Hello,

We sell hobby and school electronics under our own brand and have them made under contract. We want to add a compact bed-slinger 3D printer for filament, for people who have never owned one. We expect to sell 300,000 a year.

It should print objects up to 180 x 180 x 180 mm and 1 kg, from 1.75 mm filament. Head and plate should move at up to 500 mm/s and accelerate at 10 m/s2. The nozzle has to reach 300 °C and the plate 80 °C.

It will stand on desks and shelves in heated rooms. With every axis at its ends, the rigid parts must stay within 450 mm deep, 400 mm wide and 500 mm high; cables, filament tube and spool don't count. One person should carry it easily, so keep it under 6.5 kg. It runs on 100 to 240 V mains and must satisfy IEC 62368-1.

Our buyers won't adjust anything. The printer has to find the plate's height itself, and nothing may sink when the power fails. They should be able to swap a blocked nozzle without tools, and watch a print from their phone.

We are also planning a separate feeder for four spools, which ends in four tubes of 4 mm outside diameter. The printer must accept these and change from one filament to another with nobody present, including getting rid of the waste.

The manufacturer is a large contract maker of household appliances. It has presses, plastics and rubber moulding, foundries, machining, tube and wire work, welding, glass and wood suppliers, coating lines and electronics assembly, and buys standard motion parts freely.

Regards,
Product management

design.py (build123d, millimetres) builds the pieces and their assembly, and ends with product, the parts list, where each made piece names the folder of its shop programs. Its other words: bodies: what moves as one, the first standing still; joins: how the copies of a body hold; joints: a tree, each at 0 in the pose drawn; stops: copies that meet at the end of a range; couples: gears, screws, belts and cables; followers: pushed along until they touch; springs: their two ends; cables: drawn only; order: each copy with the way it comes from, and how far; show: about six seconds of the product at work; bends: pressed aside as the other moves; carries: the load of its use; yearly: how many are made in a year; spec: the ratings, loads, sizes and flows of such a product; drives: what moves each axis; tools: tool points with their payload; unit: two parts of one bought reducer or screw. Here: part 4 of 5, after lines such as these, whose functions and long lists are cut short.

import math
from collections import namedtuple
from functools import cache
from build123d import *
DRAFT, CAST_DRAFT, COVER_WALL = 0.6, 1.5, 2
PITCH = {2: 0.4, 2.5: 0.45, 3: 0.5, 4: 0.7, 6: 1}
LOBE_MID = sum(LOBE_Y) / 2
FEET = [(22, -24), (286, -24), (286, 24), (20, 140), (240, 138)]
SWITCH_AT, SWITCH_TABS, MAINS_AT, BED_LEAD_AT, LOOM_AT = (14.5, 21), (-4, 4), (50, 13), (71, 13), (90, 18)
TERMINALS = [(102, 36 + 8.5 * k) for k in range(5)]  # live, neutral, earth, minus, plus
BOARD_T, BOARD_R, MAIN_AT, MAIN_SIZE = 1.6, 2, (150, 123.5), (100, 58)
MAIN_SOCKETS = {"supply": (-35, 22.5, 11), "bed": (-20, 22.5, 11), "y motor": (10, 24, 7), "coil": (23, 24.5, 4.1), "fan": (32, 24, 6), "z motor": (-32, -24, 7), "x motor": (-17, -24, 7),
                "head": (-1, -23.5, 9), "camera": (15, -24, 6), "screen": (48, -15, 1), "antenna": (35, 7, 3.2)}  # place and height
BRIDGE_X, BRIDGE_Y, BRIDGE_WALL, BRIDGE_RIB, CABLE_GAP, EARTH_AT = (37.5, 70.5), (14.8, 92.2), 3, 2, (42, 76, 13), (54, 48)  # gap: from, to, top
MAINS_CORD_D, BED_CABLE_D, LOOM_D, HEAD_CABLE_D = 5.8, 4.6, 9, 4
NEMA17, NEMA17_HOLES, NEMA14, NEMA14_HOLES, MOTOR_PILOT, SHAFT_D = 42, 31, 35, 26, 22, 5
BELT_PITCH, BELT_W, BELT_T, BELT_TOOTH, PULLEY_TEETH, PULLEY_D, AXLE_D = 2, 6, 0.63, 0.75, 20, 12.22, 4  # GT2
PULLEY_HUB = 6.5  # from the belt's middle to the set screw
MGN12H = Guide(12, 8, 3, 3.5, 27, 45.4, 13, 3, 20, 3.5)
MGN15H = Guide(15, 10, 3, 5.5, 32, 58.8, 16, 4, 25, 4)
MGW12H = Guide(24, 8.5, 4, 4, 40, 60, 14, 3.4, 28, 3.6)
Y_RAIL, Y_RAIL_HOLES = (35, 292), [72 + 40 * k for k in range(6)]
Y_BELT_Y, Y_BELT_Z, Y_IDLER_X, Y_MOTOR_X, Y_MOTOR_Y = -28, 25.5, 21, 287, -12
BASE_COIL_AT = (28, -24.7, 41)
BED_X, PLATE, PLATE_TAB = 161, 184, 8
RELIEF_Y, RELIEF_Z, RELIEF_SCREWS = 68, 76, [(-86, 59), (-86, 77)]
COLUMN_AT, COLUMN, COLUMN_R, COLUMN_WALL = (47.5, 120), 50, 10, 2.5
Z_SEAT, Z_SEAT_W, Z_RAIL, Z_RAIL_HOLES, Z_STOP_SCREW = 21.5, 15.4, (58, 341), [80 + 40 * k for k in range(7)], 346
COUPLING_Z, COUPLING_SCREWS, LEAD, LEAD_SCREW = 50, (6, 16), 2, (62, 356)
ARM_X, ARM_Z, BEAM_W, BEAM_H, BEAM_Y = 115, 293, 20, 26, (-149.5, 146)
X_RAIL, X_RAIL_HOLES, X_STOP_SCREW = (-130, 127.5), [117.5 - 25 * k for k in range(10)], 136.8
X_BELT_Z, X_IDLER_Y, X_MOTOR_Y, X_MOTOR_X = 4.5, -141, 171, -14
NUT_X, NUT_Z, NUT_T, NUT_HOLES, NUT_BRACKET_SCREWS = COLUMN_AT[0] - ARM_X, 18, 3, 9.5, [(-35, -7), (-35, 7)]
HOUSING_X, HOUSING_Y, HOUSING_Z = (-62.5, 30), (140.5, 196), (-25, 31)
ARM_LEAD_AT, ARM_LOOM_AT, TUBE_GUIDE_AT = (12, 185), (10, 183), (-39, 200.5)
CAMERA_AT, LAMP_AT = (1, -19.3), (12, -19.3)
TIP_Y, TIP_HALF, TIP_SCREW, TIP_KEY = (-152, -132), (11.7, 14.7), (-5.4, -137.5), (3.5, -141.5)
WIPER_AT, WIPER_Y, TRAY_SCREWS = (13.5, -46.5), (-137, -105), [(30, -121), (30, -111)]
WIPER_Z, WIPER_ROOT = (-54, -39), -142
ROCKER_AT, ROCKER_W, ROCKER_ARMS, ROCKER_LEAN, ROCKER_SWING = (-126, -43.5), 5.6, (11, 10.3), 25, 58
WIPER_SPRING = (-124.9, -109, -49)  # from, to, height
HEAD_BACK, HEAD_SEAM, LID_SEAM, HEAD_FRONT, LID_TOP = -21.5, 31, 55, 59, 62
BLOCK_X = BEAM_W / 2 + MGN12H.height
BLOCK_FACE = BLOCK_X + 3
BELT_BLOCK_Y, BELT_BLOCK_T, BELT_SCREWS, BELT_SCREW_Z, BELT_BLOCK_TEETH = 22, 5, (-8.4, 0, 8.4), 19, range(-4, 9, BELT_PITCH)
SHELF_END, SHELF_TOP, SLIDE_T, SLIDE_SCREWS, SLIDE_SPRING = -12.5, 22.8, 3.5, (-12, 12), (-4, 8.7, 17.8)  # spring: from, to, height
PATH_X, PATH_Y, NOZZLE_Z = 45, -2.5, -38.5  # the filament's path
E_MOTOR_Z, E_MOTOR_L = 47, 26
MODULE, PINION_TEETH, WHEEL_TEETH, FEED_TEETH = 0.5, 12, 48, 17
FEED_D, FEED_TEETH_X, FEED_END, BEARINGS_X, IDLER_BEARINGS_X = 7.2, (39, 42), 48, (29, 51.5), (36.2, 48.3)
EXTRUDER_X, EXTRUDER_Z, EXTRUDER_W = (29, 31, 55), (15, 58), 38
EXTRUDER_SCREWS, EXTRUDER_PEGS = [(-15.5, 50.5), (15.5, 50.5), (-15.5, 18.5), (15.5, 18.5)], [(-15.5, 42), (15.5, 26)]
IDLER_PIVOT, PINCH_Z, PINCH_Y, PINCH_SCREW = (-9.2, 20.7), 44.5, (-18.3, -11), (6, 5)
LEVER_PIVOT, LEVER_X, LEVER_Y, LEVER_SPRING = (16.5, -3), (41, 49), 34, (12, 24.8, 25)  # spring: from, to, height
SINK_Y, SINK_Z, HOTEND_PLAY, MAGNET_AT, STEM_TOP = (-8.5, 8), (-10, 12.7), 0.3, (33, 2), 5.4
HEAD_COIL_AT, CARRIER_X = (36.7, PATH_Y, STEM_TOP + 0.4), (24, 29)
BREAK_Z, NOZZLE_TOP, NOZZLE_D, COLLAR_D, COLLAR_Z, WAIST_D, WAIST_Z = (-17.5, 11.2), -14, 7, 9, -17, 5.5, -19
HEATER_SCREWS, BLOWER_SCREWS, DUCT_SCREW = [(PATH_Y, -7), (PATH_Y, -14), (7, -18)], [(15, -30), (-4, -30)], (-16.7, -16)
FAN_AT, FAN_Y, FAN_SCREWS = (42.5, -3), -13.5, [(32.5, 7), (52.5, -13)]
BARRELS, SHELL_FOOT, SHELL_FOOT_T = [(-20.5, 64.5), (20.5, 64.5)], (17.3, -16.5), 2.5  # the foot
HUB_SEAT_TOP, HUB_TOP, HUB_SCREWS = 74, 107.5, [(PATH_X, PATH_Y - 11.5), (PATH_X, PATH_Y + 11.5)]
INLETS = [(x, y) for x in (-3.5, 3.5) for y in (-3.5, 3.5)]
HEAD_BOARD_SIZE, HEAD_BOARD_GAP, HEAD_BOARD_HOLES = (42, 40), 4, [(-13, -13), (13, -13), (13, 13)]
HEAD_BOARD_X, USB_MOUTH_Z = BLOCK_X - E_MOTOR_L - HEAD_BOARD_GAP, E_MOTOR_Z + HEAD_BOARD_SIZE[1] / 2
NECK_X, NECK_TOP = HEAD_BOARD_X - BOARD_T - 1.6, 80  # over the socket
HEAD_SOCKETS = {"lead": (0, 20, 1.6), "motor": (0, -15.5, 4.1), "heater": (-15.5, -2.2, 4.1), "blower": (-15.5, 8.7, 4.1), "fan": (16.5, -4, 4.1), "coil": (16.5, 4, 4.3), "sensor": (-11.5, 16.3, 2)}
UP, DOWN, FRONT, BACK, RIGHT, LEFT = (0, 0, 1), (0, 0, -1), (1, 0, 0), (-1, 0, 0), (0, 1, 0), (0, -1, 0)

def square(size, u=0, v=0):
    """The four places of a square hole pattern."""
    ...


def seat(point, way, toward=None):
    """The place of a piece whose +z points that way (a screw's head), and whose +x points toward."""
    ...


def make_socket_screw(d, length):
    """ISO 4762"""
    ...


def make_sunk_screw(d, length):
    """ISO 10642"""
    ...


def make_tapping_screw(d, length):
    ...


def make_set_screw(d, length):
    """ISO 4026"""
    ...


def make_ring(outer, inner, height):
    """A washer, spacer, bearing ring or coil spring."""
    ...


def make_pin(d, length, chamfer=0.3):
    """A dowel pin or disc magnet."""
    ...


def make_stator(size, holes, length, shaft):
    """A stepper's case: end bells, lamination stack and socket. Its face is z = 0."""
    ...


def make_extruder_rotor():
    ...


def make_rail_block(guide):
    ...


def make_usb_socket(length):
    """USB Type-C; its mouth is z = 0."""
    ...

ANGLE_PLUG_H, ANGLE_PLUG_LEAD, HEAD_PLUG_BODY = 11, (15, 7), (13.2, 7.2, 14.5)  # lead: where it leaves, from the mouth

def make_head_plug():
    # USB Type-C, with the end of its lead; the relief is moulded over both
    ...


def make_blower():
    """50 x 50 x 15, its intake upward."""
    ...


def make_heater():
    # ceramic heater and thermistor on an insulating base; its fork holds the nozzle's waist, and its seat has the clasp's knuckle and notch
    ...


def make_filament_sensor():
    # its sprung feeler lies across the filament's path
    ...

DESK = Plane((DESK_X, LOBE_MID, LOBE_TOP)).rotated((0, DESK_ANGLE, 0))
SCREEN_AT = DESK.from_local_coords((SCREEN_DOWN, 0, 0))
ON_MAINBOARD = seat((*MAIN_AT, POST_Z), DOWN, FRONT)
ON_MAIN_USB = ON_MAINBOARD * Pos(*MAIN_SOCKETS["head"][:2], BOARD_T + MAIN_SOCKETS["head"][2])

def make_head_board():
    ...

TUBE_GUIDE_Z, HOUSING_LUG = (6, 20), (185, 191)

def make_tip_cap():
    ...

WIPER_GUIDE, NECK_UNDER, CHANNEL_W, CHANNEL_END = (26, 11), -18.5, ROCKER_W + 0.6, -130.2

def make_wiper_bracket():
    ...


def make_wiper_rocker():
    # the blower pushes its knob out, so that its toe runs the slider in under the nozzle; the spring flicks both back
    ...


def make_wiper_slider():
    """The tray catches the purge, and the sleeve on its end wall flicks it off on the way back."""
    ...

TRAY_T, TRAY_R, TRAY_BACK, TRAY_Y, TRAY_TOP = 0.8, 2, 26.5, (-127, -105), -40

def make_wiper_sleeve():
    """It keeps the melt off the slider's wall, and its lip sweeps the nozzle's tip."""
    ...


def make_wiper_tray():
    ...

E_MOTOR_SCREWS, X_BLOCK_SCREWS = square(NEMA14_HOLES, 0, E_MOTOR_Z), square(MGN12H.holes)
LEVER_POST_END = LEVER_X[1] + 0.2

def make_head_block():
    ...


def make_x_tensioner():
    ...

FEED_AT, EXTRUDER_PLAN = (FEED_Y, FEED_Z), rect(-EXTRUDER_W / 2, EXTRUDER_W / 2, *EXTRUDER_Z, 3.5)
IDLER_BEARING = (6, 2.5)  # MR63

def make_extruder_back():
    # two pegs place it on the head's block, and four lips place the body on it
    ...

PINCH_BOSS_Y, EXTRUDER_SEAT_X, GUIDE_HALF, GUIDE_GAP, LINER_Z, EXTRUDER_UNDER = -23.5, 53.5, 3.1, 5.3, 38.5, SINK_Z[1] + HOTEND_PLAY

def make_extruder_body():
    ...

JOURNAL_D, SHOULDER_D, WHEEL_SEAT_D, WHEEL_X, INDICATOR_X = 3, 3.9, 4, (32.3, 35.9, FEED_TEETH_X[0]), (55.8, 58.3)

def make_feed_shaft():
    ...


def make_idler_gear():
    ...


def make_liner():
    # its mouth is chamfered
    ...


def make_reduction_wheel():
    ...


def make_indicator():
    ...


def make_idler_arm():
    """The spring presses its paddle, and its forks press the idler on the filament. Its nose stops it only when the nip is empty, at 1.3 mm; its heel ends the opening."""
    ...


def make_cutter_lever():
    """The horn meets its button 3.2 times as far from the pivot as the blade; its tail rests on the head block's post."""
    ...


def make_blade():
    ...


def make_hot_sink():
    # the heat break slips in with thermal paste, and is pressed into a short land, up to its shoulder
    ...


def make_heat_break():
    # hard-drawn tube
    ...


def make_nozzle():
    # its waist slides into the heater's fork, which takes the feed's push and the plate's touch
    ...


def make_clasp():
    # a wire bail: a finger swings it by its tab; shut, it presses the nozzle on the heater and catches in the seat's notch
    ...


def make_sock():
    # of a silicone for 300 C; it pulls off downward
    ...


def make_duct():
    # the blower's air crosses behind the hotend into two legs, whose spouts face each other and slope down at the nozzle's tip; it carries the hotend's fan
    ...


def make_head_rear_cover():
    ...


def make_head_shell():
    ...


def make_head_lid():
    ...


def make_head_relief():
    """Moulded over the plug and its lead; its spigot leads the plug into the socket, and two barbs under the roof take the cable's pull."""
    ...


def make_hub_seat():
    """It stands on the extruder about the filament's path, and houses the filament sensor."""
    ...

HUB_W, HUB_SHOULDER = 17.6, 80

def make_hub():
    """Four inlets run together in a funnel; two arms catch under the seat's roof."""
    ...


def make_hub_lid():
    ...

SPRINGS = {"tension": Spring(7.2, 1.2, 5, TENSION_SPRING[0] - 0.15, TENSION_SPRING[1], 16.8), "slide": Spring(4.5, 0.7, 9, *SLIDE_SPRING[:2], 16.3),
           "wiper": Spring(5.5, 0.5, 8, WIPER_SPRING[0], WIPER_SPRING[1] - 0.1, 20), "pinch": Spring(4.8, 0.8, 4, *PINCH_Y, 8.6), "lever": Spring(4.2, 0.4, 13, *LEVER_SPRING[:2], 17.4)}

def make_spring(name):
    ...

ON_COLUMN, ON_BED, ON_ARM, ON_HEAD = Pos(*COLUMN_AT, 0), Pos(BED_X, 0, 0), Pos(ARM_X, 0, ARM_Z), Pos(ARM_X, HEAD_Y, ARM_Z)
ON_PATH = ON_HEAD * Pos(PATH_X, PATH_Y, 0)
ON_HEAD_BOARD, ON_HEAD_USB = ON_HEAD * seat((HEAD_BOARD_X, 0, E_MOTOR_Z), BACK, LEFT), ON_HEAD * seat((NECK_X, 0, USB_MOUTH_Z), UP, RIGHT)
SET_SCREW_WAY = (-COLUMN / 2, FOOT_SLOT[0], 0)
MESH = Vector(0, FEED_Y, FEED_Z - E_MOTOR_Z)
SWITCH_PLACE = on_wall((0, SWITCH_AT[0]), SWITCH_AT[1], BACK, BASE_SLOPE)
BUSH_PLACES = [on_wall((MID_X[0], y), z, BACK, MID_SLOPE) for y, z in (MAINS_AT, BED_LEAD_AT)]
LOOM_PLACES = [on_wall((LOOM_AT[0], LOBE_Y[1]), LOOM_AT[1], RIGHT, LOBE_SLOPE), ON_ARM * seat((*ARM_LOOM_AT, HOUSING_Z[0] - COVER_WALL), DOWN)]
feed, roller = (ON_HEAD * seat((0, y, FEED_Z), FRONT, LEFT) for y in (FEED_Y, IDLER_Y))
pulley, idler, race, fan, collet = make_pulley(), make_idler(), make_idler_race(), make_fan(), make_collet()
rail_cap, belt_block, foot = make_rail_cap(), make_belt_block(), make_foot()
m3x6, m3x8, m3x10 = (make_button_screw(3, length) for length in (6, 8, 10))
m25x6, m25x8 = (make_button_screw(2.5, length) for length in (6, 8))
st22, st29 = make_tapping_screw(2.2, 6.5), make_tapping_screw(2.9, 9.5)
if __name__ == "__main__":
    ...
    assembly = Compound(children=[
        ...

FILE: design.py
        ON_ARM * make_tip_cap(),  # Tip cap-1
        ON_ARM * make_wiper_bracket(),  # Wiper bracket-1
        ON_ARM * seat((*TIP_SCREW, NECK_UNDER - 0.27), DOWN) * m3x10,  # Tip screw-1
        ON_ARM * seat((WIPER_AT[0], WIPER_SPRING[0], WIPER_SPRING[2]), RIGHT) * make_spring("wiper"),  # Wiper spring-1
        ON_ARM * make_wiper_slider(),  # Wiper slider-1
        ON_ARM * make_wiper_sleeve(),  # Wiper sleeve-1
        ON_ARM * make_wiper_rocker(),  # Wiper rocker-1
        ON_ARM * seat((WIPER_AT[0] - 10, *ROCKER_AT), FRONT) * make_pin(2, 20, 0.25),  # Rocker pin-1
        ON_ARM * make_wiper_tray(),  # Wiper tray-1
        *[ON_ARM * seat((x, y, WIPER_Z[0] - TRAY_T), DOWN) * st22 for x, y in TRAY_SCREWS],  # Tray screw
        ON_HEAD * seat((BEAM_W / 2, 0, 0), FRONT, RIGHT) * make_rail_block(MGN12H),  # X block-1
        ON_HEAD * make_head_block(),  # Head block-1
        *[ON_HEAD * seat((BLOCK_FACE, y, z), FRONT) * m3x6 for y, z in X_BLOCK_SCREWS],  # Head block screw
        ON_HEAD * make_x_tensioner(),  # X tensioner-1
        ON_HEAD * seat((0, SLIDE_SPRING[0], SLIDE_SPRING[2]), RIGHT) * make_spring("slide"),  # Slide spring-1
        *[ON_HEAD * seat((SHELF_END - SLIDE_T, y, BELT_SCREW_Z), BACK) * make_ring(6, 2.7, 0.5) for y in SLIDE_SCREWS],  # Slide washer
        *[ON_HEAD * seat((SHELF_END - SLIDE_T - 0.5, y, BELT_SCREW_Z), BACK) * m25x8 for y in SLIDE_SCREWS],  # Slide screw
        *[ON_HEAD * Rot(0, 0, turn) * Pos(0, -BELT_BLOCK_Y, 0) * belt_block for turn in (0, 180)],  # Belt block
        *[ON_HEAD * seat((x, side * (BELT_BLOCK_Y + BELT_BLOCK_T), BELT_SCREW_Z), (0, side, 0)) * make_sunk_screw(2.5, 10) for side in (-1, 1) for x in BELT_SCREWS if x or side < 0],  # Belt block screw
        ON_HEAD * seat((BLOCK_X, 0, E_MOTOR_Z), FRONT, DOWN) * make_stator(NEMA14, NEMA14_HOLES, E_MOTOR_L, 4.5),  # Extruder stator-1
        ON_HEAD * seat((BLOCK_X, 0, E_MOTOR_Z), FRONT, MESH) * make_extruder_rotor(),  # Extruder rotor-1
        *[ON_HEAD * seat((BLOCK_FACE, y, z), FRONT) * m3x6 for y, z in E_MOTOR_SCREWS],  # Extruder motor screw
        *[ON_HEAD_BOARD * Pos(x, y, -HEAD_BOARD_GAP) * make_ring(5, 3.2, HEAD_BOARD_GAP) for x, y in HEAD_BOARD_HOLES],  # Board spacer
        ON_HEAD_BOARD * make_head_board(),  # Head board-1
        ON_HEAD_USB * make_usb_socket(7.3),  # Head socket-1
        *[ON_HEAD_BOARD * Pos(x, y, BOARD_T) * m3x10 for x, y in HEAD_BOARD_HOLES],  # Head board screw
        ON_HEAD * make_extruder_back(),  # Extruder back-1
        ON_HEAD * make_extruder_body(),  # Extruder body-1
        *[ON_HEAD * seat((EXTRUDER_SEAT_X, y, z), FRONT) * make_socket_screw(2.5, 30) for y, z in EXTRUDER_SCREWS],  # Extruder screw
        *[feed * Pos(0, 0, x) * make_ring(7, 4.5, 3) for x in BEARINGS_X],  # Bearing outer ring
        *[feed * Pos(0, 0, x) * make_ring(4.3, JOURNAL_D, 3) for x in BEARINGS_X],  # Bearing inner ring
        feed * make_feed_shaft(),  # Feed shaft-1
        ON_HEAD * seat((0, *FEED_AT), FRONT, -MESH) * Rot(0, 0, 180 / WHEEL_TEETH) * make_reduction_wheel(),  # Reduction wheel-1
        feed * make_indicator(),  # Indicator-1
        ON_HEAD * seat((EXTRUDER_X[0] + 1, *IDLER_PIVOT), FRONT) * make_pin(3, 24),  # Idler pivot-1
        ON_HEAD * make_idler_arm(),  # Idler arm-1
        roller * make_idler_gear(),  # Idler gear-1
        *[roller * Pos(0, 0, x) * make_ring(IDLER_BEARING[0], 4.3, IDLER_BEARING[1]) for x in IDLER_BEARINGS_X],  # Roller outer ring
        *[roller * Pos(0, 0, x) * make_ring(4.1, JOURNAL_D, IDLER_BEARING[1]) for x in IDLER_BEARINGS_X],  # Roller inner ring
        ON_HEAD * seat((PATH_X, PINCH_Y[0], PINCH_Z), RIGHT) * make_spring("pinch"),  # Pinch spring-1
        ON_HEAD * seat((PATH_X, PINCH_Y[0] - PINCH_SCREW[1], PINCH_Z), LEFT) * make_set_screw(*PINCH_SCREW),  # Pinch screw-1
        ON_HEAD * make_blade(),  # Blade-1
        ON_HEAD * make_cutter_lever(),  # Cutter lever-1
        ON_HEAD * seat((PATH_X, LEVER_SPRING[0], LEVER_SPRING[2]), RIGHT) * make_spring("lever"),  # Lever spring-1
        ON_HEAD * seat((LEVER_POST_END, *LEVER_PIVOT), FRONT) * make_ring(6, 2.7, 0.5),  # Lever washer-1
        ON_HEAD * seat((LEVER_POST_END + 0.5, *LEVER_PIVOT), FRONT) * m25x6,  # Lever screw-1
        *[ON_HEAD * seat((x, PATH_Y, MAGNET_AT[1]), FRONT) * make_pin(5, 2, 0.2) for x in (MAGNET_AT[0] - 2, MAGNET_AT[0])],  # Magnet
        ON_HEAD * Pos(HEAD_COIL_AT) * make_ring(7, 3, 2),  # Head coil-1
        ON_HEAD * make_hot_sink(),  # Hotend sink-1
        ON_PATH * Pos(0, 0, BREAK_Z[0]) * make_heat_break(),  # Heat break-1
        ON_PATH * make_nozzle(),  # Nozzle-1
        ON_HEAD * make_heater(),  # Heater-1
        *[ON_HEAD * seat((CARRIER_X[1] + 3, y, z), FRONT) * m25x8 for y, z in HEATER_SCREWS],  # Heater screw
        ON_HEAD * make_clasp(),  # Clasp-1
        ON_HEAD * make_sock(),  # Sock-1
        ON_HEAD * make_blower(),  # Blower-1
        *[ON_HEAD * seat((BLOCK_FACE, y, z), FRONT) * m25x6 for y, z in BLOWER_SCREWS],  # Blower screw
        ON_HEAD * make_duct(),  # Duct-1
        ON_HEAD * seat((BLOCK_FACE + 3, *DUCT_SCREW), FRONT) * m25x6,  # Duct screw-1
        ON_HEAD * seat((FAN_AT[0], FAN_Y, FAN_AT[1]), LEFT, FRONT) * fan,  # Hotend fan-1
        *[ON_HEAD * seat((x, FAN_Y - 7, z), LEFT) * make_tapping_screw(2.2, 13) for x, z in FAN_SCREWS],  # Hotend fan screw
        ON_HEAD * make_head_shell(),  # Head shell-1
        *[ON_HEAD * seat((HEAD_SEAM + 4.5, y, z), FRONT) * make_socket_screw(2.5, 12) for y, z in BARRELS],  # Head shell screw
        ON_HEAD * seat((HEAD_SEAM + SHELL_FOOT_T, *SHELL_FOOT), FRONT) * m25x8,  # Shell foot screw-1
        ON_HEAD * make_head_rear_cover(),  # Head rear cover-1
        ON_HEAD * make_head_lid(),  # Head lid-1
        ON_HEAD_USB * make_head_plug(),  # Head plug-1
        ON_HEAD * Pos(NECK_X, 0, NECK_TOP) * make_head_relief(),  # Head relief-1
        ON_PATH * make_liner(),  # PTFE liner-1
        ON_PATH * make_hub_seat(),  # Hub seat-1
        ON_PATH * make_filament_sensor(),  # Filament sensor-1
        *[ON_HEAD * Pos(x, y, EXTRUDER_Z[1] + COVER_WALL) * st22 for x, y in HUB_SCREWS],  # Hub seat screw
        ON_PATH * make_hub(),  # Hub-1
        ON_PATH * make_hub_lid(),  # Hub lid-1
        *[ON_PATH * Pos(x, y, HUB_TOP + 1.6) * collet for x, y in INLETS],  # Hub collet
    ])

# ---------------------------------------------------------------- product
LIGHT, DARK, BLACK, ANODISED = "#d4d5d7 plastic", "#5c5d60 plastic", "#2b2b2d plastic", "#c4c5c7 anodised"
COUNTS = {"Cover screw": 16, "Foot": len(FEET), "Supply screw": 3, "Terminal cover screw": 3, "Mainboard screw": 3, "Stepper driver": 3, "Board fan screw": 2, "Y rail screw": len(Y_RAIL_HOLES), "Rail cap": 2,
          "Rail cap screw": 4, "Y bracket screw": 2, "Y motor screw": 4, "Tensioner screw": 2, "Tensioner washer": 2, "Carriage screw": 4, "Clamp screw": 2, "Bed screw": 4, "Strip screw": 2, "Bed relief screw": 2, "Column screw": 4,
          "Spool bracket screw": 2, "Z rail screw": len(Z_RAIL_HOLES), "Z plate screw": 4, "Z motor screw": 4, "Nut screw": 2, "Nut bracket screw": 2, "Z block screw": 4, "Beam screw": 2,
          "X rail screw": len(X_RAIL_HOLES), "X motor screw": 4, "Floor screw": 2, "Housing screw": 3, "Tray screw": 2, "Head block screw": 4, "Belt block": 2, "Belt block screw": 5, "Slide washer": 2, "Slide screw": 2, "Extruder motor screw": 4,
          "Board spacer": 3, "Head board screw": 3, "Extruder screw": 4, "Heater screw": 3, "Blower screw": 2, "Hotend fan screw": 2, "Head shell screw": 2, "Hub seat screw": 2, "Hub collet": 4,
          "Magnet": 2, "Bearing outer ring": 2, "Bearing inner ring": 2, "Roller outer ring": 2, "Roller inner ring": 2, "Column dowel": 2, "Tab receptacle": 2}


def copies(names):
    """All copies of the pieces in a list; a name with a number is that copy alone."""
    return [copy for name in names.split(", ") for copy in ([name] if name[-1].isdigit() else [f"{name}-{k + 1}" for k in range(COUNTS.get(name, 1))])]


def put(names, way=None, travel=30, **more):
    return {"put": [names] if names[0] == "@" else copies(names), **({"from": way, "travel": travel} if way else {}), **more}


def group(name, *steps):
    return {"group": name, "steps": list(steps)}


def point(place, *at):
    return [round(v, 3) for v in (place * Pos(*at)).position]


def made(material, finish, **more):
    return {"material": material, "finish": finish, **more}


def unit(name, grams, finish, material="steel", threads=(), **more):
    tapped = [{"male": False, "d": d, "pitch": PITCH[d], "from": start, "to": end} for d, start, end in threads]
    return {"bought": name, "grams": grams, "finish": finish, "material": material, **({"threads": tapped} if tapped else {}), **more}


def motor_threads(holes, length):
    return [(3, (x, y, a), (x, y, b)) for x, y in square(holes) for a, b in ((0, -5), (-length, 5 - length))]


def block_threads(guide):
    return [(3, (x, y, guide.height), (x, y, guide.height - guide.thread)) for x, y in square(guide.holes)]


def joint(name, kind, on, at, axis, **more):
    return {"name": name, "type": kind, "on": on, "moves": name, "at": at, "axis": axis, **more}


MADE = {
    "Base frame": made("aluminium A380", "aluminium"), "Base shell": made("PC-ABS V0", LIGHT), "Bottom cover": made("PC-ABS V0", DARK), "Terminal cover": made("PC-ABS V0", BLACK),
    "Mainboard": made("FR4", "green plastic"), "Head board": made("FR4", "green plastic"), "Board heat sink": made("aluminium 6063-T6", "aluminium"), "Rail cap": made("PC-ABS", LIGHT),
    "Y motor bracket": made("steel DC01", "zinc steel"), "Y tensioner": made("aluminium A380", "aluminium"), "Bed carriage": made("steel DC01", "zinc steel"), "Belt clamp": made("zinc", "zinc"),
    "Bed tray": made("PA6-GF30 V0", BLACK), "Bed plate": made("aluminium 5052-H32", "aluminium"), "Build plate": made("spring steel", "#454547 paint"),  # its coat is PEI
    "Wipe strip": made("stainless steel 430", "stainless steel"),
    "Wiper pad": made("silicone", "#9b9c9e rubber"), "Bed relief": made("TPU", DARK), "Column": made("aluminium 6063-T6", ANODISED), "Column cap": made("PC-ABS", "#77787a plastic"),
    "Spool bracket": made("PC-ABS", "#48494b plastic"), "Z motor plate": made("steel DC01", "zinc steel"), "Nut bracket": made("structural steel S355", "zinc steel"), "Z carriage": made("aluminium A380", "aluminium"),
    "Beam": made("aluminium 6063-T6", ANODISED), "X stop": made("PC-ABS", LIGHT), "Motor housing": made("PC-ABS", LIGHT), "Housing floor": made("PC-ABS", LIGHT), "Horn": made("PC-ABS", LIGHT),
    "Arm relief": made("TPU", BLACK), "Tip cap": made("PC-ABS", "#77787a plastic"), "Wiper bracket": made("PC-ABS", "#77787a plastic"), "Wiper slider": made("PA6", DARK), "Wiper rocker": made("acetal (POM)", DARK),
    "Wiper sleeve": made("silicone", "black rubber"), "Wiper tray": made("stainless steel 304", "blackened steel"), "Head block": made("aluminium A380", "aluminium"), "X tensioner": made("aluminium A380", "black paint"), "Belt block": made("PA6-GF30", LIGHT), "Extruder back": made("PA6-GF30", LIGHT),
    "Extruder body": made("PA6-GF30", LIGHT), "Feed shaft": made("case-hardening steel 16MnCr5", "steel"), "Idler gear": made("case-hardening steel 16MnCr5", "steel"),
    "Reduction wheel": made("acetal (POM)", "#e2b400 plastic"), "Indicator": made("acetal (POM)", "#8a7a3a plastic"), "Idler arm": made("PA6-GF30", BLACK), "Blade": made("stainless steel 420", "stainless steel"),
    "Cutter lever": made("PA6-GF30", LIGHT), "Hotend sink": made("aluminium 6063-T6", "black anodised"), "Heat break": made("stainless steel 304", "stainless steel"), "Nozzle": made("stainless steel 303", "stainless steel"),
    "Clasp": made("stainless spring steel 301", "stainless steel", flexible=True), "Sock": made("silicone", "black rubber"),  # a high-temperature grade
    "Duct": made("PPS-GF40", "#48494b plastic"), "Head shell": made("PC-ABS", LIGHT),
    "Head rear cover": made("PC-ABS", LIGHT), "Head lid": made("PC-ABS", LIGHT), "Head relief": made("TPU", "#48494b plastic"), "Hub seat": made("PC-ABS", LIGHT), "Hub": made("PC-ABS", LIGHT), "Hub lid": made("PC-ABS", LIGHT),
    **{f"{name.capitalize()} spring": made("spring steel", "steel") for name in SPRINGS}}
STANDARD = {  # machine screws carry a patch of threadlocker
    "TAPPING 2.9x9.5": "Cover screw, Supply screw, Terminal cover screw, Mainboard screw", "TAPPING 2.2x13": "Board fan screw, Hotend fan screw",
    "TAPPING 2.2x6.5": "Bed relief screw, Housing screw, Tray screw, Hub seat screw",
    "ISO7380 M2.5x6": "Lever screw, Blower screw, Duct screw", "ISO7380 M2.5x8": "Slide screw, Heater screw, Shell foot screw", "ISO7380 M2.5x16": "Rail cap screw",
    "ISO7380 M3x5": "Carriage screw", "ISO7380 M3x6": "Y motor screw, Spool bracket screw, Z motor screw, Head block screw, Extruder motor screw",
    "ISO7380 M3x8": "Y bracket screw, Z plate screw, X stop screw, X motor screw, Floor screw", "ISO7380 M3x10": "Tensioner screw, Column cap screw, Horn screw, Tip screw, Head board screw",
    "ISO7380 M4x8": "Earth screw", "ISO7380 M4x12": "Column screw, Beam screw", "ISO4762 M2x6": "Clamp screw", "ISO4762 M2.5x12": "Head shell screw", "ISO4762 M2.5x30": "Extruder screw", "ISO4762 M3x6": "Nut screw, Z block screw",
    "ISO4762 M3x8": "X rail screw", "ISO4762 M3x10": "Z rail screw", "ISO4762 M4x10": "Y rail screw", "ISO10642 M2x6": "Strip screw", "ISO10642 M2.5x10": "Belt block screw", "ISO10642 M2x12": "Bed screw", "ISO10642 M3x8": "Nut bracket screw",
    "ISO4026 M3x6": "Pulley set screw, Shaft set screw", "ISO4026 M3x4": "Spindle set screw", "ISO7089 M2.5": "Slide washer, Lever washer", "ISO7089 M3": "Tensioner washer", "ISO2338 4x20": "X axle",
    "ISO4026 M6x5": "Pinch screw", "ISO2338 3x10": "Column dowel", "ISO2338 3x24": "Idler pivot", "FOOT 12x2": "Foot"}
BRIGHT_SCREWS = ("Belt block screw", "Rail cap screw", "Pinch screw")
Y_MOTOR, SHORT_MOTOR, E_MOTOR = "stepper motor NEMA 17 x 40, 0.4 N m, 1.5 A", "stepper motor NEMA 17 x 34, 0.3 N m, 1.2 A", "stepper motor NEMA 14 x 26 with pinion, 0.1 N m, 0.8 A"
UNITS = {
    "Y stator": unit(Y_MOTOR, 220, "blackened steel", threads=motor_threads(NEMA17_HOLES, 40)), "Y rotor": unit(Y_MOTOR, 60, "steel"),
    "Stator": unit(SHORT_MOTOR, 175, "blackened steel", threads=motor_threads(NEMA17_HOLES, 34)), "Rotor": unit(SHORT_MOTOR, 45, "steel"),
    "Extruder stator": unit(E_MOTOR, 98, "blackened steel", threads=motor_threads(NEMA14_HOLES, E_MOTOR_L)), "Extruder rotor": unit(E_MOTOR, 22, "steel"),
    "Y rail": unit("linear guide MGW12H", 380, "steel"), "Y block": unit("linear guide MGW12H", 100, "steel", threads=block_threads(MGW12H)),
    "Z rail": unit("linear guide MGN15H", 300, "steel"), "Z block": unit("linear guide MGN15H", 92, "blackened steel", threads=block_threads(MGN15H)),

    "X rail": unit("linear guide MGN12H", 167, "steel"), "X block": unit("linear guide MGN12H", 54, "steel", threads=block_threads(MGN12H)),
    "Pulley": unit("GT2 pulley 20 teeth, bore 5", 5, "aluminium", "aluminium", [(3, (8, 0, -PULLEY_HUB), (2.5, 0, -PULLEY_HUB))]),
    "Idler": unit("GT2 idler 20 teeth with ball bearings", 3, "aluminium", "aluminium"), "Idler race": unit("GT2 idler 20 teeth with ball bearings", 1, "steel"),
    "Y belt": unit("GT2 timing belt 6 mm, cut to 572", 5, "black rubber", "rubber"), "X belt": unit("GT2 timing belt 6 mm, cut to 664", 6, "black rubber", "rubber"),
    "Y axle": unit("grooved pin ISO 8745 4 x 14", 1.4, "steel"), "Rocker pin": unit("grooved pin ISO 8745 2 x 20", 0.5, "steel"),
    "Coupling": unit("rigid shaft coupling 5 to 8", 10, "aluminium", "aluminium", [(3, (8, 0, z), (r, 0, z)) for z, r in zip(COUPLING_SCREWS, (2.5, 4))]),
    "Lead screw": unit("lead screw Tr8 x 2 with flanged nut", 95, "stainless steel", "stainless steel"),
    "Lead nut": unit("lead screw Tr8 x 2 with flanged nut", 10, "brass", "brass", [(3, (0, y, 0), (0, y, -4)) for y in (-NUT_HOLES, NUT_HOLES)]),
    "Power supply": unit("enclosed power supply 100-240 V to 24 V 150 W with fuse", 360, "aluminium", "aluminium"), "Power switch": unit("rocker switch 250 V 6 A", 3, BLACK, "PA6"),
    "Earth lug": unit("ring terminal M4", 0.7, "brass", "brass"), "Earth washer": unit("toothed lock washer DIN 6797 M4", 0.1, "zinc steel"),
    "Mains cord": unit("mains lead 3 x 0.75 mm2 with plug and moulded strain relief", 1, BLACK, "PVC"),
    "Bed cable grommet": unit("slide-in cable grommet 4.6 mm, moulded on its cable", 1, BLACK, "PVC"), "Loom bush": unit("split snap-in strain relief bush 9 mm", 1.5, BLACK, "PA6"),
    "Tab receptacle": unit("fully insulated locking tab receptacle 4.8 x 0.8", 0.6, "clear", "PA6"),
    "Mainboard socket": unit("USB-C socket, upright, 5 A", 1, "steel"), "Head socket": unit("USB-C socket, flat, 5 A", 0.8, "steel"),
    "Feeder socket": unit("USB-C socket, flat, 5 A", 0.8, "steel"),
    "Mainboard plug": unit("USB-C angle plug, 5 A", 3, BLACK, "PVC"), "Head plug": unit("USB-C plug, 5 A", 3, BLACK, "PVC"),
    "Stepper driver": unit("stepper driver chip TMC2226 HTSSOP-28", 0.1, BLACK, "plastic"), "Board fan": unit("fan 25 x 7, 5 V 0.5 W", 5, BLACK, "PBT-GF30"), "Hotend fan": unit("fan 25 x 7, 5 V 0.5 W", 5, BLACK, "PBT-GF30"),
    "Blower": unit("blower 50 x 15, 24 V 3 W", 26, "#48494b plastic", "PBT-GF30", [(2.5, (BLOCK_X, y, z), (BLOCK_X - 4.5, y, z)) for y, z in BLOWER_SCREWS]),
    "Antenna": unit("self-adhesive 2.4 GHz antenna", 1, BLACK, "plastic"), "Screen": unit("touch screen 2.4 inch 320 x 240, 3.3 V 0.3 W", 16, "black glass", "glass"),
    "Base coil": unit("eddy current sensor coil 18 x 11 on ferrite", 2, "#f0c400 plastic", "copper"), "Head coil": unit("eddy current sensor coil 7 mm on ferrite", 0.5, "copper", "copper"),
    "Bed heater": unit("self-adhesive foil heater 24 V 80 W with thermistor and thermal fuse", 18, "#a8641e plastic", "silicone"),
    "Magnet sheet": unit("self-adhesive magnet sheet 184 x 184 x 1", 122, BLACK, "ferrite magnet"), "Heater": unit("ceramic hotend heater 24 V 48 W with thermistor", 9, "#b9a27a plastic", "ceramic"),
    "Camera": unit("camera module 1080p 5 V", 2, BLACK, "plastic"), "Lamp": unit("LED module 5 V 0.3 W", 0.5, "white plastic", "plastic"), "Filament sensor": unit("Hall filament sensor module", 0.5, "green plastic", "FR4"),
    "Bearing outer ring": unit("sealed ball bearing 683-2RS, 3 x 7 x 3", 0.35, "steel"), "Bearing inner ring": unit("sealed ball bearing 683-2RS, 3 x 7 x 3", 0.15, "steel"),
    "Roller outer ring": unit("shielded ball bearing MR63ZZ, 3 x 6 x 2.5", 0.2, "steel"), "Roller inner ring": unit("shielded ball bearing MR63ZZ, 3 x 6 x 2.5", 0.1, "steel"),
    "Magnet": unit("neodymium disc magnet 5 x 2, grade N35SH to 150 C", 0.3, "chrome", "neodymium"), "PTFE liner": unit("PTFE tube 4 x 2, cut to 19.5", 0.4, "white plastic", "PTFE"),
    "Board spacer": unit("spacer 5 x 3.2 x 4", 0.4, "brass", "brass"), "Hub collet": unit("push-in collet for 4 mm tube", 0.1, "#9b9c9e plastic", "acetal (POM)"), "Guide collet": unit("push-in collet for 4 mm tube", 0.1, DARK, "acetal (POM)")}
BODIES = {
    "frame": "Base frame", "y rotor": "Y rotor, Pulley-1, Pulley set screw-1", "y idler": "Idler-1", "z rotor": "Rotor-1, Coupling, Shaft set screw, Spindle set screw, Lead screw",
    "bed": "Y block, Bed carriage, Carriage screw, Belt clamp, Clamp screw, Bed tray, Bed heater, Bed plate, Bed screw, Magnet sheet, Build plate, Wipe strip, Strip screw, Wiper pad, Bed relief, Bed relief screw",
    "arm": "Z block, Z carriage, Z block screw, Lead nut, Nut screw, Nut bracket, Nut bracket screw, Beam, Beam screw, X rail, X rail screw, X stop, X stop screw, Stator-2, X motor screw, Idler race-2, X axle, X belt, "
           "Motor housing, Housing floor, Floor screw, Housing screw, Camera, Lamp, Horn, Horn screw, Arm relief, Guide collet, Loom bush-2, Tip cap, Wiper bracket, Tip screw, Wiper spring, Rocker pin",
    "x rotor": "Rotor-2, Pulley-2, Pulley set screw-2", "x idler": "Idler-2", "rocker": "Wiper rocker", "wiper": "Wiper slider, Wiper sleeve, Wiper tray, Tray screw",
    "head": "X block, Head block, Head block screw, X tensioner, Slide spring, Slide washer, Slide screw, Belt block, Belt block screw, Extruder stator, Extruder motor screw, Board spacer, Head board, Head socket, Head board screw, Extruder back, Extruder body, Extruder screw, "
            "Bearing outer ring, Idler pivot, Pinch spring, Pinch screw, Lever spring, Lever washer, Lever screw, Magnet, Head coil, Hotend sink, Heat break, Nozzle, Heater, Heater screw, Blower, Blower screw, "
            "Duct, Duct screw, Hotend fan, Hotend fan screw, Head shell, Head shell screw, Shell foot screw, Head rear cover, Head lid, Head plug, Head relief, PTFE liner, Hub seat, Filament sensor, Hub seat screw, Hub, Hub lid, Hub collet",
    "extruder": "Feed shaft, Reduction wheel, Indicator, Bearing inner ring", "extruder rotor": "Extruder rotor", "idler arm": "Idler arm, Roller outer ring", "pinch roller": "Idler gear, Roller inner ring",
    "cutter": "Cutter lever", "blade": "Blade", "clasp": "Clasp", "sock": "Sock"}
JOINS = {
    "press": [("Y axle", "Y tensioner"), ("X axle", "Beam"), ("Idler race-1", "Y axle"), ("Idler race-2", "X axle"), ("Guide collet", "Motor housing"),
              ("Bearing outer ring-1", "Extruder back"), ("Bearing outer ring-2", "Extruder body"), ("Bearing inner ring", "Feed shaft"), ("Reduction wheel", "Feed shaft"), ("Indicator", "Feed shaft"),
              ("Idler pivot", "Extruder back"), ("Heat break", "Hotend sink"), ("Heat break", "Nozzle"), ("Wiper pad", "Bed tray"), ("Rocker pin", "Wiper bracket"), ("Hub collet", "Hub lid"),
              ("Roller outer ring", "Idler arm"), ("Roller inner ring", "Idler gear"), ("Column dowel", "Base frame"), ("Tab receptacle", "Power switch"),
              ("Mainboard plug", "Mainboard socket"), ("Head plug", "Head socket")],
    # foot, antenna, screen, coils, bed heater and magnet sheet stick by their own adhesive film
    "glue": [("Foot", "Bottom cover"), ("Board heat sink", "Stepper driver"), ("Antenna", "Base shell"), ("Screen", "Base shell"), ("Base coil", "Y tensioner"), ("Bed heater", "Bed plate"), ("Magnet sheet", "Bed plate"),
             ("Camera", "Housing floor"), ("Lamp", "Housing floor"), ("Magnet-1", "Head block"), ("Magnet-2", "Hotend sink"), ("Head coil", "Head block"), ("Filament sensor", "Hub seat")],
    "snap": [("Power switch", "Base shell"), ("Loom bush-1", "Base shell"), ("Loom bush-2", "Housing floor"), ("Arm relief", "Motor housing"),
             ("Head relief", "Head rear cover"), ("Hub", "Hub seat"), ("Head rear cover", "Head shell"), ("Head lid", "Head shell")],
    "solder": [("Stepper driver, Mainboard socket, Feeder socket", "Mainboard"), ("Head socket", "Head board")], "overmould": [("Head relief", "Head plug")], "clamp": [("Wiper sleeve", "Wiper slider")],
    "magnet": [("Build plate", "Magnet sheet"), ("Magnet-2", "Magnet-1")], "weld": [("Hub lid", "Hub")]}  # welded by ultrasound
# Each tensioner hangs on one slack screw until its belt is on and the spring has drawn it tight; the second screw is then driven, and the first tightened.
# The extruder is pressed together on the bench, where an anvil reaches the rear bearing's inner ring and the feed shaft's end through the hole in its back.
# A belt's ends are laid into their jaws from the side, before a belt block goes into the beam's groove; the belts are drawn without ends
ORDER = [
    put("Base frame"), put("Column dowel", UP, 10),
    group("y drive", put("Y motor bracket"), put("Y stator, Y rotor", RIGHT), put("Y motor screw", LEFT), put("Pulley-1", LEFT), put("Pulley set screw-1", BACK, 10)),
    put("@y drive", DOWN, 60), put("Y bracket screw", DOWN, 50),
    group("tensioner", put("Y tensioner"), put("Idler-1, Idler race-1", DOWN), put("Y axle", LEFT), put("Base coil", FRONT, 10), put("Tension spring", FRONT, 10)),
    put("@tensioner", path=[[-1, 0, 0], [0, 0, -60]]), put("Tensioner washer-1", DOWN, 50), put("Tensioner screw-1", DOWN, 50), put("Earth lug", DOWN, 40), put("Earth washer", DOWN, 40), put("Earth screw", DOWN, 40),
    put("Base shell", UP, 60), put("Y rail", UP), put("Y rail screw", UP), put("Y block", FRONT, 190), put("Rail cap", UP), put("Rail cap screw", UP),
    group("column", put("Column"), put("Z rail", FRONT), put("Z rail screw", FRONT), put("Z block", UP, 100), put("Spool bracket", BACK), put("Spool bracket screw", BACK)),
    put("@column", UP), put("Column screw", DOWN, 60),
    group("z drive", put("Z motor plate"), put("Stator-1, Rotor-1", DOWN), put("Z motor screw", UP), put("Coupling", UP), put("Shaft set screw", SET_SCREW_WAY, 10)),
    put("@z drive", DOWN, 80), put("Z plate screw", DOWN, 50), put("Z carriage", FRONT), put("Z block screw", FRONT, 40),
    group("spindle", put("Nut bracket"), put("Lead nut, Lead screw", DOWN, 70), put("Nut screw", UP, 50)),
    put("@spindle", path=[[0, 0, 12], [0, 90, 0]]), put("Nut bracket screw", RIGHT, 60), put("Spindle set screw", SET_SCREW_WAY), put("Column cap", UP), put("Column cap screw", FRONT),
    put("Stator-2, Rotor-2", BACK, 40), put("X motor screw", FRONT), put("Pulley-2", FRONT), put("Pulley set screw-2", DOWN),
    put("Beam", FRONT), put("Beam screw", FRONT), put("X rail", FRONT), put("X rail screw", FRONT), put("X stop", FRONT), put("X stop screw", FRONT), put("X block", LEFT, 190),
    put("Idler-2, Idler race-2", LEFT), put("X axle", FRONT),
    group("head board", put("Head board"), put("Head socket", BACK)),
    group("head block", put("Head block"), put("Extruder stator, Extruder rotor", BACK, 60), put("Extruder motor screw", FRONT), put("Board spacer", BACK), put("@head board", BACK), put("Head board screw", BACK),
          put("Blower", BACK, 60), put("Blower screw", FRONT), put("Magnet-1", FRONT), put("Head coil", DOWN, 10)),
    put("@head block", FRONT, 80), put("Head block screw", FRONT),
    group("slide", put("X tensioner"), put("Slide spring", RIGHT, 4)), put("@slide", BACK), put("Slide washer-1", BACK), put("Slide screw-1", BACK),
    put("Duct", FRONT, 40), put("Duct screw", FRONT, 40), put("Heater", FRONT), put("Heater screw", FRONT), put("Hotend fan", LEFT), put("Hotend fan screw", LEFT),
    group("feed shaft", put("Feed shaft"), put("Reduction wheel", BACK)),
    group("idler arm", put("Idler arm"), put("Idler gear", RIGHT, 15), put("Roller outer ring-1, Roller inner ring-1", BACK, 10), put("Roller outer ring-2, Roller inner ring-2", FRONT, 10)),
    group("extruder body", put("Extruder body"), put("Bearing outer ring-2, Bearing inner ring-2", BACK)),
    group("extruder", put("Extruder back"), put("Bearing outer ring-1, Bearing inner ring-1", FRONT), put("Idler pivot", FRONT), put("@feed shaft", FRONT, 40), put("@idler arm", FRONT),
          put("@extruder body", FRONT, 40), put("Indicator", FRONT)),
    put("@extruder", FRONT, 40), put("Extruder screw", FRONT, 40), put("Pinch spring", LEFT), put("Pinch screw", LEFT), put("Blade", RIGHT),
    group("hotend", put("Hotend sink"), put("Heat break", DOWN), put("Nozzle", DOWN), put("Magnet-2", BACK, 10)),
    put("@hotend", FRONT), put("Clasp", in_place="opened"), put("Sock", DOWN),
    put("Head shell", FRONT, 40), put("Head shell screw, Shell foot screw", FRONT),
    put("Lever spring", RIGHT), put("Cutter lever", FRONT), put("Lever washer", FRONT), put("Lever screw", FRONT), put("Head lid", FRONT),
    put("PTFE liner", UP), group("hub seat", put("Hub seat"), put("Filament sensor", DOWN)), put("@hub seat", UP), put("Hub seat screw", UP),
    group("hub", put("Hub"), put("Hub lid", UP), put("Hub collet", UP)), put("@hub", UP),
    put("Head rear cover", BACK, 70), group("head lead", put("Head plug"), put("Head relief", UP)), put("@head lead", UP),
    put("X belt", in_place="threaded"), put("Belt block-1", LEFT, 20), put("Belt block-2", RIGHT, 20), put("Belt block screw-1, Belt block screw-2, Belt block screw-3", LEFT, 15),
    put("Belt block screw-4, Belt block screw-5", RIGHT, 15), put("Slide washer-2", BACK), put("Slide screw-2", BACK),
    group("floor", put("Housing floor"), put("Camera, Lamp", RIGHT, 10), put("Loom bush-2", DOWN)), put("@floor", DOWN), put("Floor screw", DOWN),
    group("housing", put("Motor housing"), put("Arm relief, Guide collet", UP)), put("@housing", UP, 70), put("Housing screw", DOWN), put("Horn", UP), put("Horn screw", UP),
    put("Tip cap", LEFT), put("Wiper bracket", DOWN), put("Tip screw", DOWN, 50),
    put("Wiper spring", path=[[0, -5.5, 0], [0, 0, -20]]), put("Wiper slider", RIGHT, 40), put("Wiper rocker", path=[[0, 0, 0.8], [0, 2, 4.3], [0, 0, 20]]), put("Rocker pin", FRONT, 40),
    put("Wiper sleeve", UP, 16), put("Wiper tray", DOWN), put("Tray screw", DOWN),
    put("Bed carriage", UP), put("Carriage screw", UP), put("Belt clamp", DOWN, 80), put("Clamp screw", UP), put("Y belt", in_place="threaded"),
    put("Tensioner washer-2", DOWN, 50), put("Tensioner screw-2", DOWN, 50),
    group("bed", put("Bed tray"), put("Bed relief", path=[[0, 0, -3], [-20, 0, 0]]), put("Bed relief screw", DOWN), put("Wipe strip, Wiper pad", UP), put("Strip screw", UP)),
    group("bed plate", put("Bed plate"), put("Bed heater", DOWN)),
    put("@bed", UP), put("@bed plate", UP), put("Bed screw", UP), put("Magnet sheet", UP), put("Build plate", UP),
    put("Power switch", BACK), put("Tab receptacle", list(-Plane(SWITCH_PLACE).z_dir), 7), put("Mains cord, Bed cable grommet", list(-Plane(BUSH_PLACES[0]).x_dir)),
    put("Loom bush-1", RIGHT), put("Screen", list(DESK.z_dir)), put("Antenna", DOWN, 60),
    put("Power supply", DOWN, 50), put("Supply screw", DOWN, 50), put("Terminal cover", DOWN, 50), put("Terminal cover screw", DOWN, 50),
    group("mainboard", put("Mainboard"), put("Stepper driver, Mainboard socket", DOWN), put("Feeder socket", UP), put("Board heat sink", DOWN), put("Board fan", DOWN), put("Board fan screw", DOWN)),
    put("@mainboard", path=[[0, -4, 0], [0, 0, -50]]), put("Mainboard screw", DOWN, 50), put("Mainboard plug", DOWN), put("Bottom cover", DOWN, 50), put("Cover screw", DOWN, 50), put("Foot", DOWN, 10)]


def lead(d, finish, *runs):
    """A cable along runs of (body, place, corners); each corner is rounded to over three diameters."""
    through = []
    for body, place, corners in runs:
        points = [Vector(point(place, *corner)) for corner in corners]
        ways = [(b - a).normalized() for a, b in zip(points, points[1:])]
        stations = [(points[0], ways[0])]
        for corner, before, after in zip(points[1:], ways, ways[1:]):
            reach = 3.1 * d * math.tan(math.radians(before.get_angle(after)) / 2)
            stations += [(corner - before * reach, before), (corner + after * reach, after)]
        through += [[body, [round(v, 2) for v in at], [round(v, 3) for v in way]] for at, way in stations + [(points[-1], ways[-1])]]
    return {"d": d, "finish": finish if " " in finish else f"{finish} rubber", "through": through}


def in_base(*corners):
    return "frame", Pos(), corners


def in_arm(*corners):
    return "arm", ON_ARM, corners


def in_head(*corners):
    return "head", ON_HEAD, corners


def to_mainboard(socket, level):
    """The last two corners of a lead that runs at that level and rises into its socket."""
    x, y, height = MAIN_SOCKETS[socket]
    mouth = point(ON_MAINBOARD, x, y, BOARD_T + height)
    return (*mouth[:2], level), mouth


def from_head_board(socket):
    """The first two corners of a lead that leaves its socket and turns along the rear cover."""
    x, y, height = HEAD_SOCKETS[socket]
    return (HEAD_BOARD_X - BOARD_T - height, -x, E_MOTOR_Z + y), (HEAD_BACK + 3.2, -x, E_MOTOR_Z + y)


def down_the_side(socket, side, x):
    """From the head board, under the motor, into the left or right channel."""
    start, turn = from_head_board(socket)
    return start, turn, (turn[0], turn[1], 26), (12, side * 19, 26.2), (20, side * 21.3, 25.8), (x, side * 22, 23)


LIVE, NEUTRAL, EARTH, MINUS, PLUS = ((x - 4.5, y, 22) for x, y in TERMINALS)
MAINS_END, SWITCH_IN, SWITCH_OUT = point(BUSH_PLACES[0], 0, 0, -7), *(point(SWITCH_PLACE, x, 0, -16) for x in SWITCH_TABS)
PLUG_END, HUB_INLET = point(ON_MAIN_USB, -ANGLE_PLUG_LEAD[0], 0, ANGLE_PLUG_LEAD[1]), (PATH_X + INLETS[2][0], PATH_Y + INLETS[2][1])
LOOM_END, LOOM_TOP, RELIEF_BACK = point(LOOM_PLACES[0], 0, 0, -7), (*ARM_LOOM_AT, HOUSING_Z[0] + 4), -PLATE / 2 - 26
# Mains, 100-240 V 2 A: cord, switch in the live core, the supply's own fuse; earth to the supply and on to the frame's stud. Live and neutral are sleeved
#   (double insulation), and all low-voltage leads but the sheathed bed cable keep out of their corner.
# 24 V 6.3 A: supply to the mainboard's fuse. It feeds three TMC2226 (2 A) for the Y, Z and X motors, the bed's MOSFET (3.4 A, by the bed cable
#   with its thermistor pair) and, through a 4 A fuse of its own and by loom and head cable, the head board (2.8 A).
#   Motors take 0.9 A and the small rails 0.3 A, so the controller caps the bed's duty at 0.6 (2 A) while the hotend heats: 6 A in all.
# Head board: a TMC2226 for the extruder motor, MOSFETs for heater (2 A), blower and hotend fan, inputs for thermistor, coil and filament sensor.
# 5 V 1 A and 3.3 V 0.5 A, made on the mainboard: board fan, camera and lamp (by the loom); processor, microSD card, screen and base coil.
# The feeder's socket carries signals only; the feeder has its own supply.
# The steppers have no brakes or encoders, and there is no stop button: the switch cuts all drives, and the lead screw holds the arm.
# Leads to motors, heaters, fans, coils and modules are ribbons of two to ten cores, each drawn as one cord of its thickness
CABLES = [
    lead(MAINS_CORD_D, "black", ("frame", BUSH_PLACES[0], [(0, 0, 16), (0, 0, -7)])),  # mains cord, without its free length and plug
    lead(2.4, "brown", in_base(MAINS_END, (33.5, 49, 12.4), (32, SWITCH_AT[0], 14.2), SWITCH_IN)),
    lead(2.4, "brown", in_base(SWITCH_OUT, (32, SWITCH_AT[0], 22), (30, 45.5, 7.5), (73, 45.5, 7.5), (81, 36, 20.5), LIVE)),
    lead(2.4, "blue", in_base(MAINS_END, (35, 49, 9), (73, 49, 9), (81.5, 39.5, 18), (90, 40, 21), NEUTRAL)),
    lead(1.8, "green", in_base(MAINS_END, (35, 52.5, 9), (73, 52.5, 9), (79, 52.5, 20), EARTH)),
    lead(1.8, "green", in_base((EARTH_AT[0], EARTH_AT[1] + 12, 33.7), (EARTH_AT[0], 66, 33.7), (EARTH_AT[0], 66, 7), (73, 57, 9), (79, 55, 21), EARTH)),
    lead(2, "red", in_base(PLUS, (91, PLUS[1], 22), (91, 85, 16), *to_mainboard("supply", 12))),
    lead(2, "black", in_base(MINUS, (88.5, MINUS[1], 22), (88.5, 86, 15), *to_mainboard("supply", 10))),
    lead(1.2, "red", ("bed", ON_BED, [(-PLATE / 2 - 12, RELIEF_Y, RELIEF_Z), (-PLATE / 2 - 2, RELIEF_Y, 76.7), (-83, RELIEF_Y, 76.7), (11 - PLATE / 2, RELIEF_Y, 77.2)])),
    lead(BED_CABLE_D, "#3c3c3e", ("bed", ON_BED, [(-PLATE / 2 - 12, RELIEF_Y, RELIEF_Z), (RELIEF_BACK - 6, RELIEF_Y, RELIEF_Z)]),
         in_base((-44, 42, 55), (-55, 43, 24), point(BUSH_PLACES[1], 0, 0, 32), point(BUSH_PLACES[1], 0, 0, -8), (38, BED_LEAD_AT[0], 7.5), (73, BED_LEAD_AT[0], 7), (95, 82, 7), *to_mainboard("bed", 7))),
    lead(2, "black", in_base((Y_MOTOR_X - 19, 24.5, Y_BELT_Z), (256, 24.5, Y_BELT_Z), (249, 35, 12), (236, 38, 6), *to_mainboard("y motor", 6))),
    lead(1.3, "black", in_base((COLUMN_AT[0] + 19, COLUMN_AT[1], 8), (100, COLUMN_AT[1], 8), (108, 128, 21.3), *to_mainboard("z motor", 21.3))),
    lead(1.2, "white", in_base((29.3, -15.7, BASE_COIL_AT[2]), (30, -8, 40), (31, -8, 6), (239.5, -8, 6), (239.5, 15, 6), (228, 24, 6), *to_mainboard("coil", 6))),  # inside the rail's channel
    lead(1.2, "red", in_base((156.5, 113.5, 17), *to_mainboard("fan", 17))),
    lead(1.1, "grey", in_base((MAIN_AT[0] + 20, MAIN_AT[1], 48.2), (204, 114.5, 46), (204, 114.5, 24), *to_mainboard("antenna", 24))),
    lead(0.3, "orange", in_base(tuple(SCREEN_AT), (SCREEN_AT.X, LOBE_MID, 28), (215, 138.5, 31.4), to_mainboard("screen", 0)[1])),
    lead(1.3, "black", in_base(LOOM_END, (88.5, 140, 21.3), (124, 140, 21.3), *to_mainboard("x motor", 21.3))),
    lead(HEAD_CABLE_D, "black", in_base(LOOM_END, (LOOM_AT[0], 136, PLUG_END[2]), (108, 136, PLUG_END[2]), (124, *PLUG_END[1:]), PLUG_END)),
    lead(1.3, "grey", in_base(LOOM_END, (91.5, 140, 13), (120, 138, 6), (158, 138, 6), *to_mainboard("camera", 6))),
    lead(LOOM_D, "black", ("frame", LOOM_PLACES[0], [(0, 0, -7), (0, 0, 30)]), in_arm((*ARM_LOOM_AT, HOUSING_Z[0] - 30), LOOM_TOP)),
    lead(1.3, "black", in_arm(LOOM_TOP, (8, 181, -13), (-9, X_MOTOR_Y, -21.5), (-44.5, X_MOTOR_Y, -21.5), (-44.5, X_MOTOR_Y, -14.5))),
    lead(1.3, "grey", in_arm(LOOM_TOP, (9, 181, -14), (CAMERA_AT[0], 160, CAMERA_AT[1]), (CAMERA_AT[0], 147.9, CAMERA_AT[1]))),
    lead(1, "white", in_arm(LOOM_TOP, (11, 181, -14), (LAMP_AT[0], 160, LAMP_AT[1]), (LAMP_AT[0], 144.5, LAMP_AT[1]))),
    lead(HEAD_CABLE_D, "#3c3c3e", in_arm(LOOM_TOP, (*ARM_LEAD_AT, 15), (*ARM_LEAD_AT, 90), (10, 178, 140)),
         in_head((NECK_X, 9, 150), (NECK_X, 0, 112), (NECK_X, 0, NECK_TOP + 16))),
    lead(4, "#8b8683 plastic", in_arm((*TUBE_GUIDE_AT, TUBE_GUIDE_Z[0] - 4), (*TUBE_GUIDE_AT, 35), (-16, 198, 95), (4, 180, 150)),  # the filament's PTFE tube, 4 x 2.5
         in_head((HUB_INLET[0] - 6, 5, 165), (*HUB_INLET, 135), (*HUB_INLET, HUB_SHOULDER + 5))),
    lead(0.8, "black", in_head(*from_head_board("motor"), (HEAD_BACK + 3.2, 0, 26), (0.5, 0, 26), (0.5, 0, 31.5))),
    lead(1, "white glass fibre", in_head(*down_the_side("heater", 1, 30), (30.2, 22, -21), (30.2, 10.5, -21))),
    lead(0.8, "red", in_head(*down_the_side("blower", 1, 27), (27.5, 21.2, -24), (BLOCK_X, 21.2, -24))),
    lead(0.8, "red", in_head(*down_the_side("fan", -1, 29), (33, -21.5, 14), (33, -19, 9.5))),
    lead(0.8, "white", in_head(*down_the_side("coil", -1, 27), (27.5, -22, 6), (27.5, -7.6, 6), (31.5, -7.4, 6.8), (34.3, -5, 6.8))),
    lead(0.3, "orange", in_head(*from_head_board("sensor"), (-16, 12.5, 66.5), (-12, 12.5, 67.27), (-5, 12.5, 67.27), (8, 1.5, 66), (28, 1.5, 66), (32, 1.5, 59), (39.5, 1.5, 59), (PATH_X - 3.5, 1.5, 61)))]
TURNS_A_MM = 360 / (BELT_PITCH * PULLEY_TEETH)
CUT_ANGLE, OPEN_ANGLE, SOCK_OFF = 10.6, 2.9, 25

product = {
    "name": "Cantilever bed-slinger 3D printer",
    "yearly": 300000,
    "pieces": {**{name: {"folder": name.lower().replace(" ", "_"), **piece} for name, piece in MADE.items()},
               **{name: {"bought": standard, **({"finish": "zinc steel"} if name in BRIGHT_SCREWS else {})} for standard, names in STANDARD.items() for name in names.split(", ")}, **UNITS},
    "bodies": {body: copies(names) for body, names in BODIES.items()},
    "joins": [[a, b, kind] for kind, pairs in JOINS.items() for first, second in pairs for a in copies(first) for b in copies(second)],
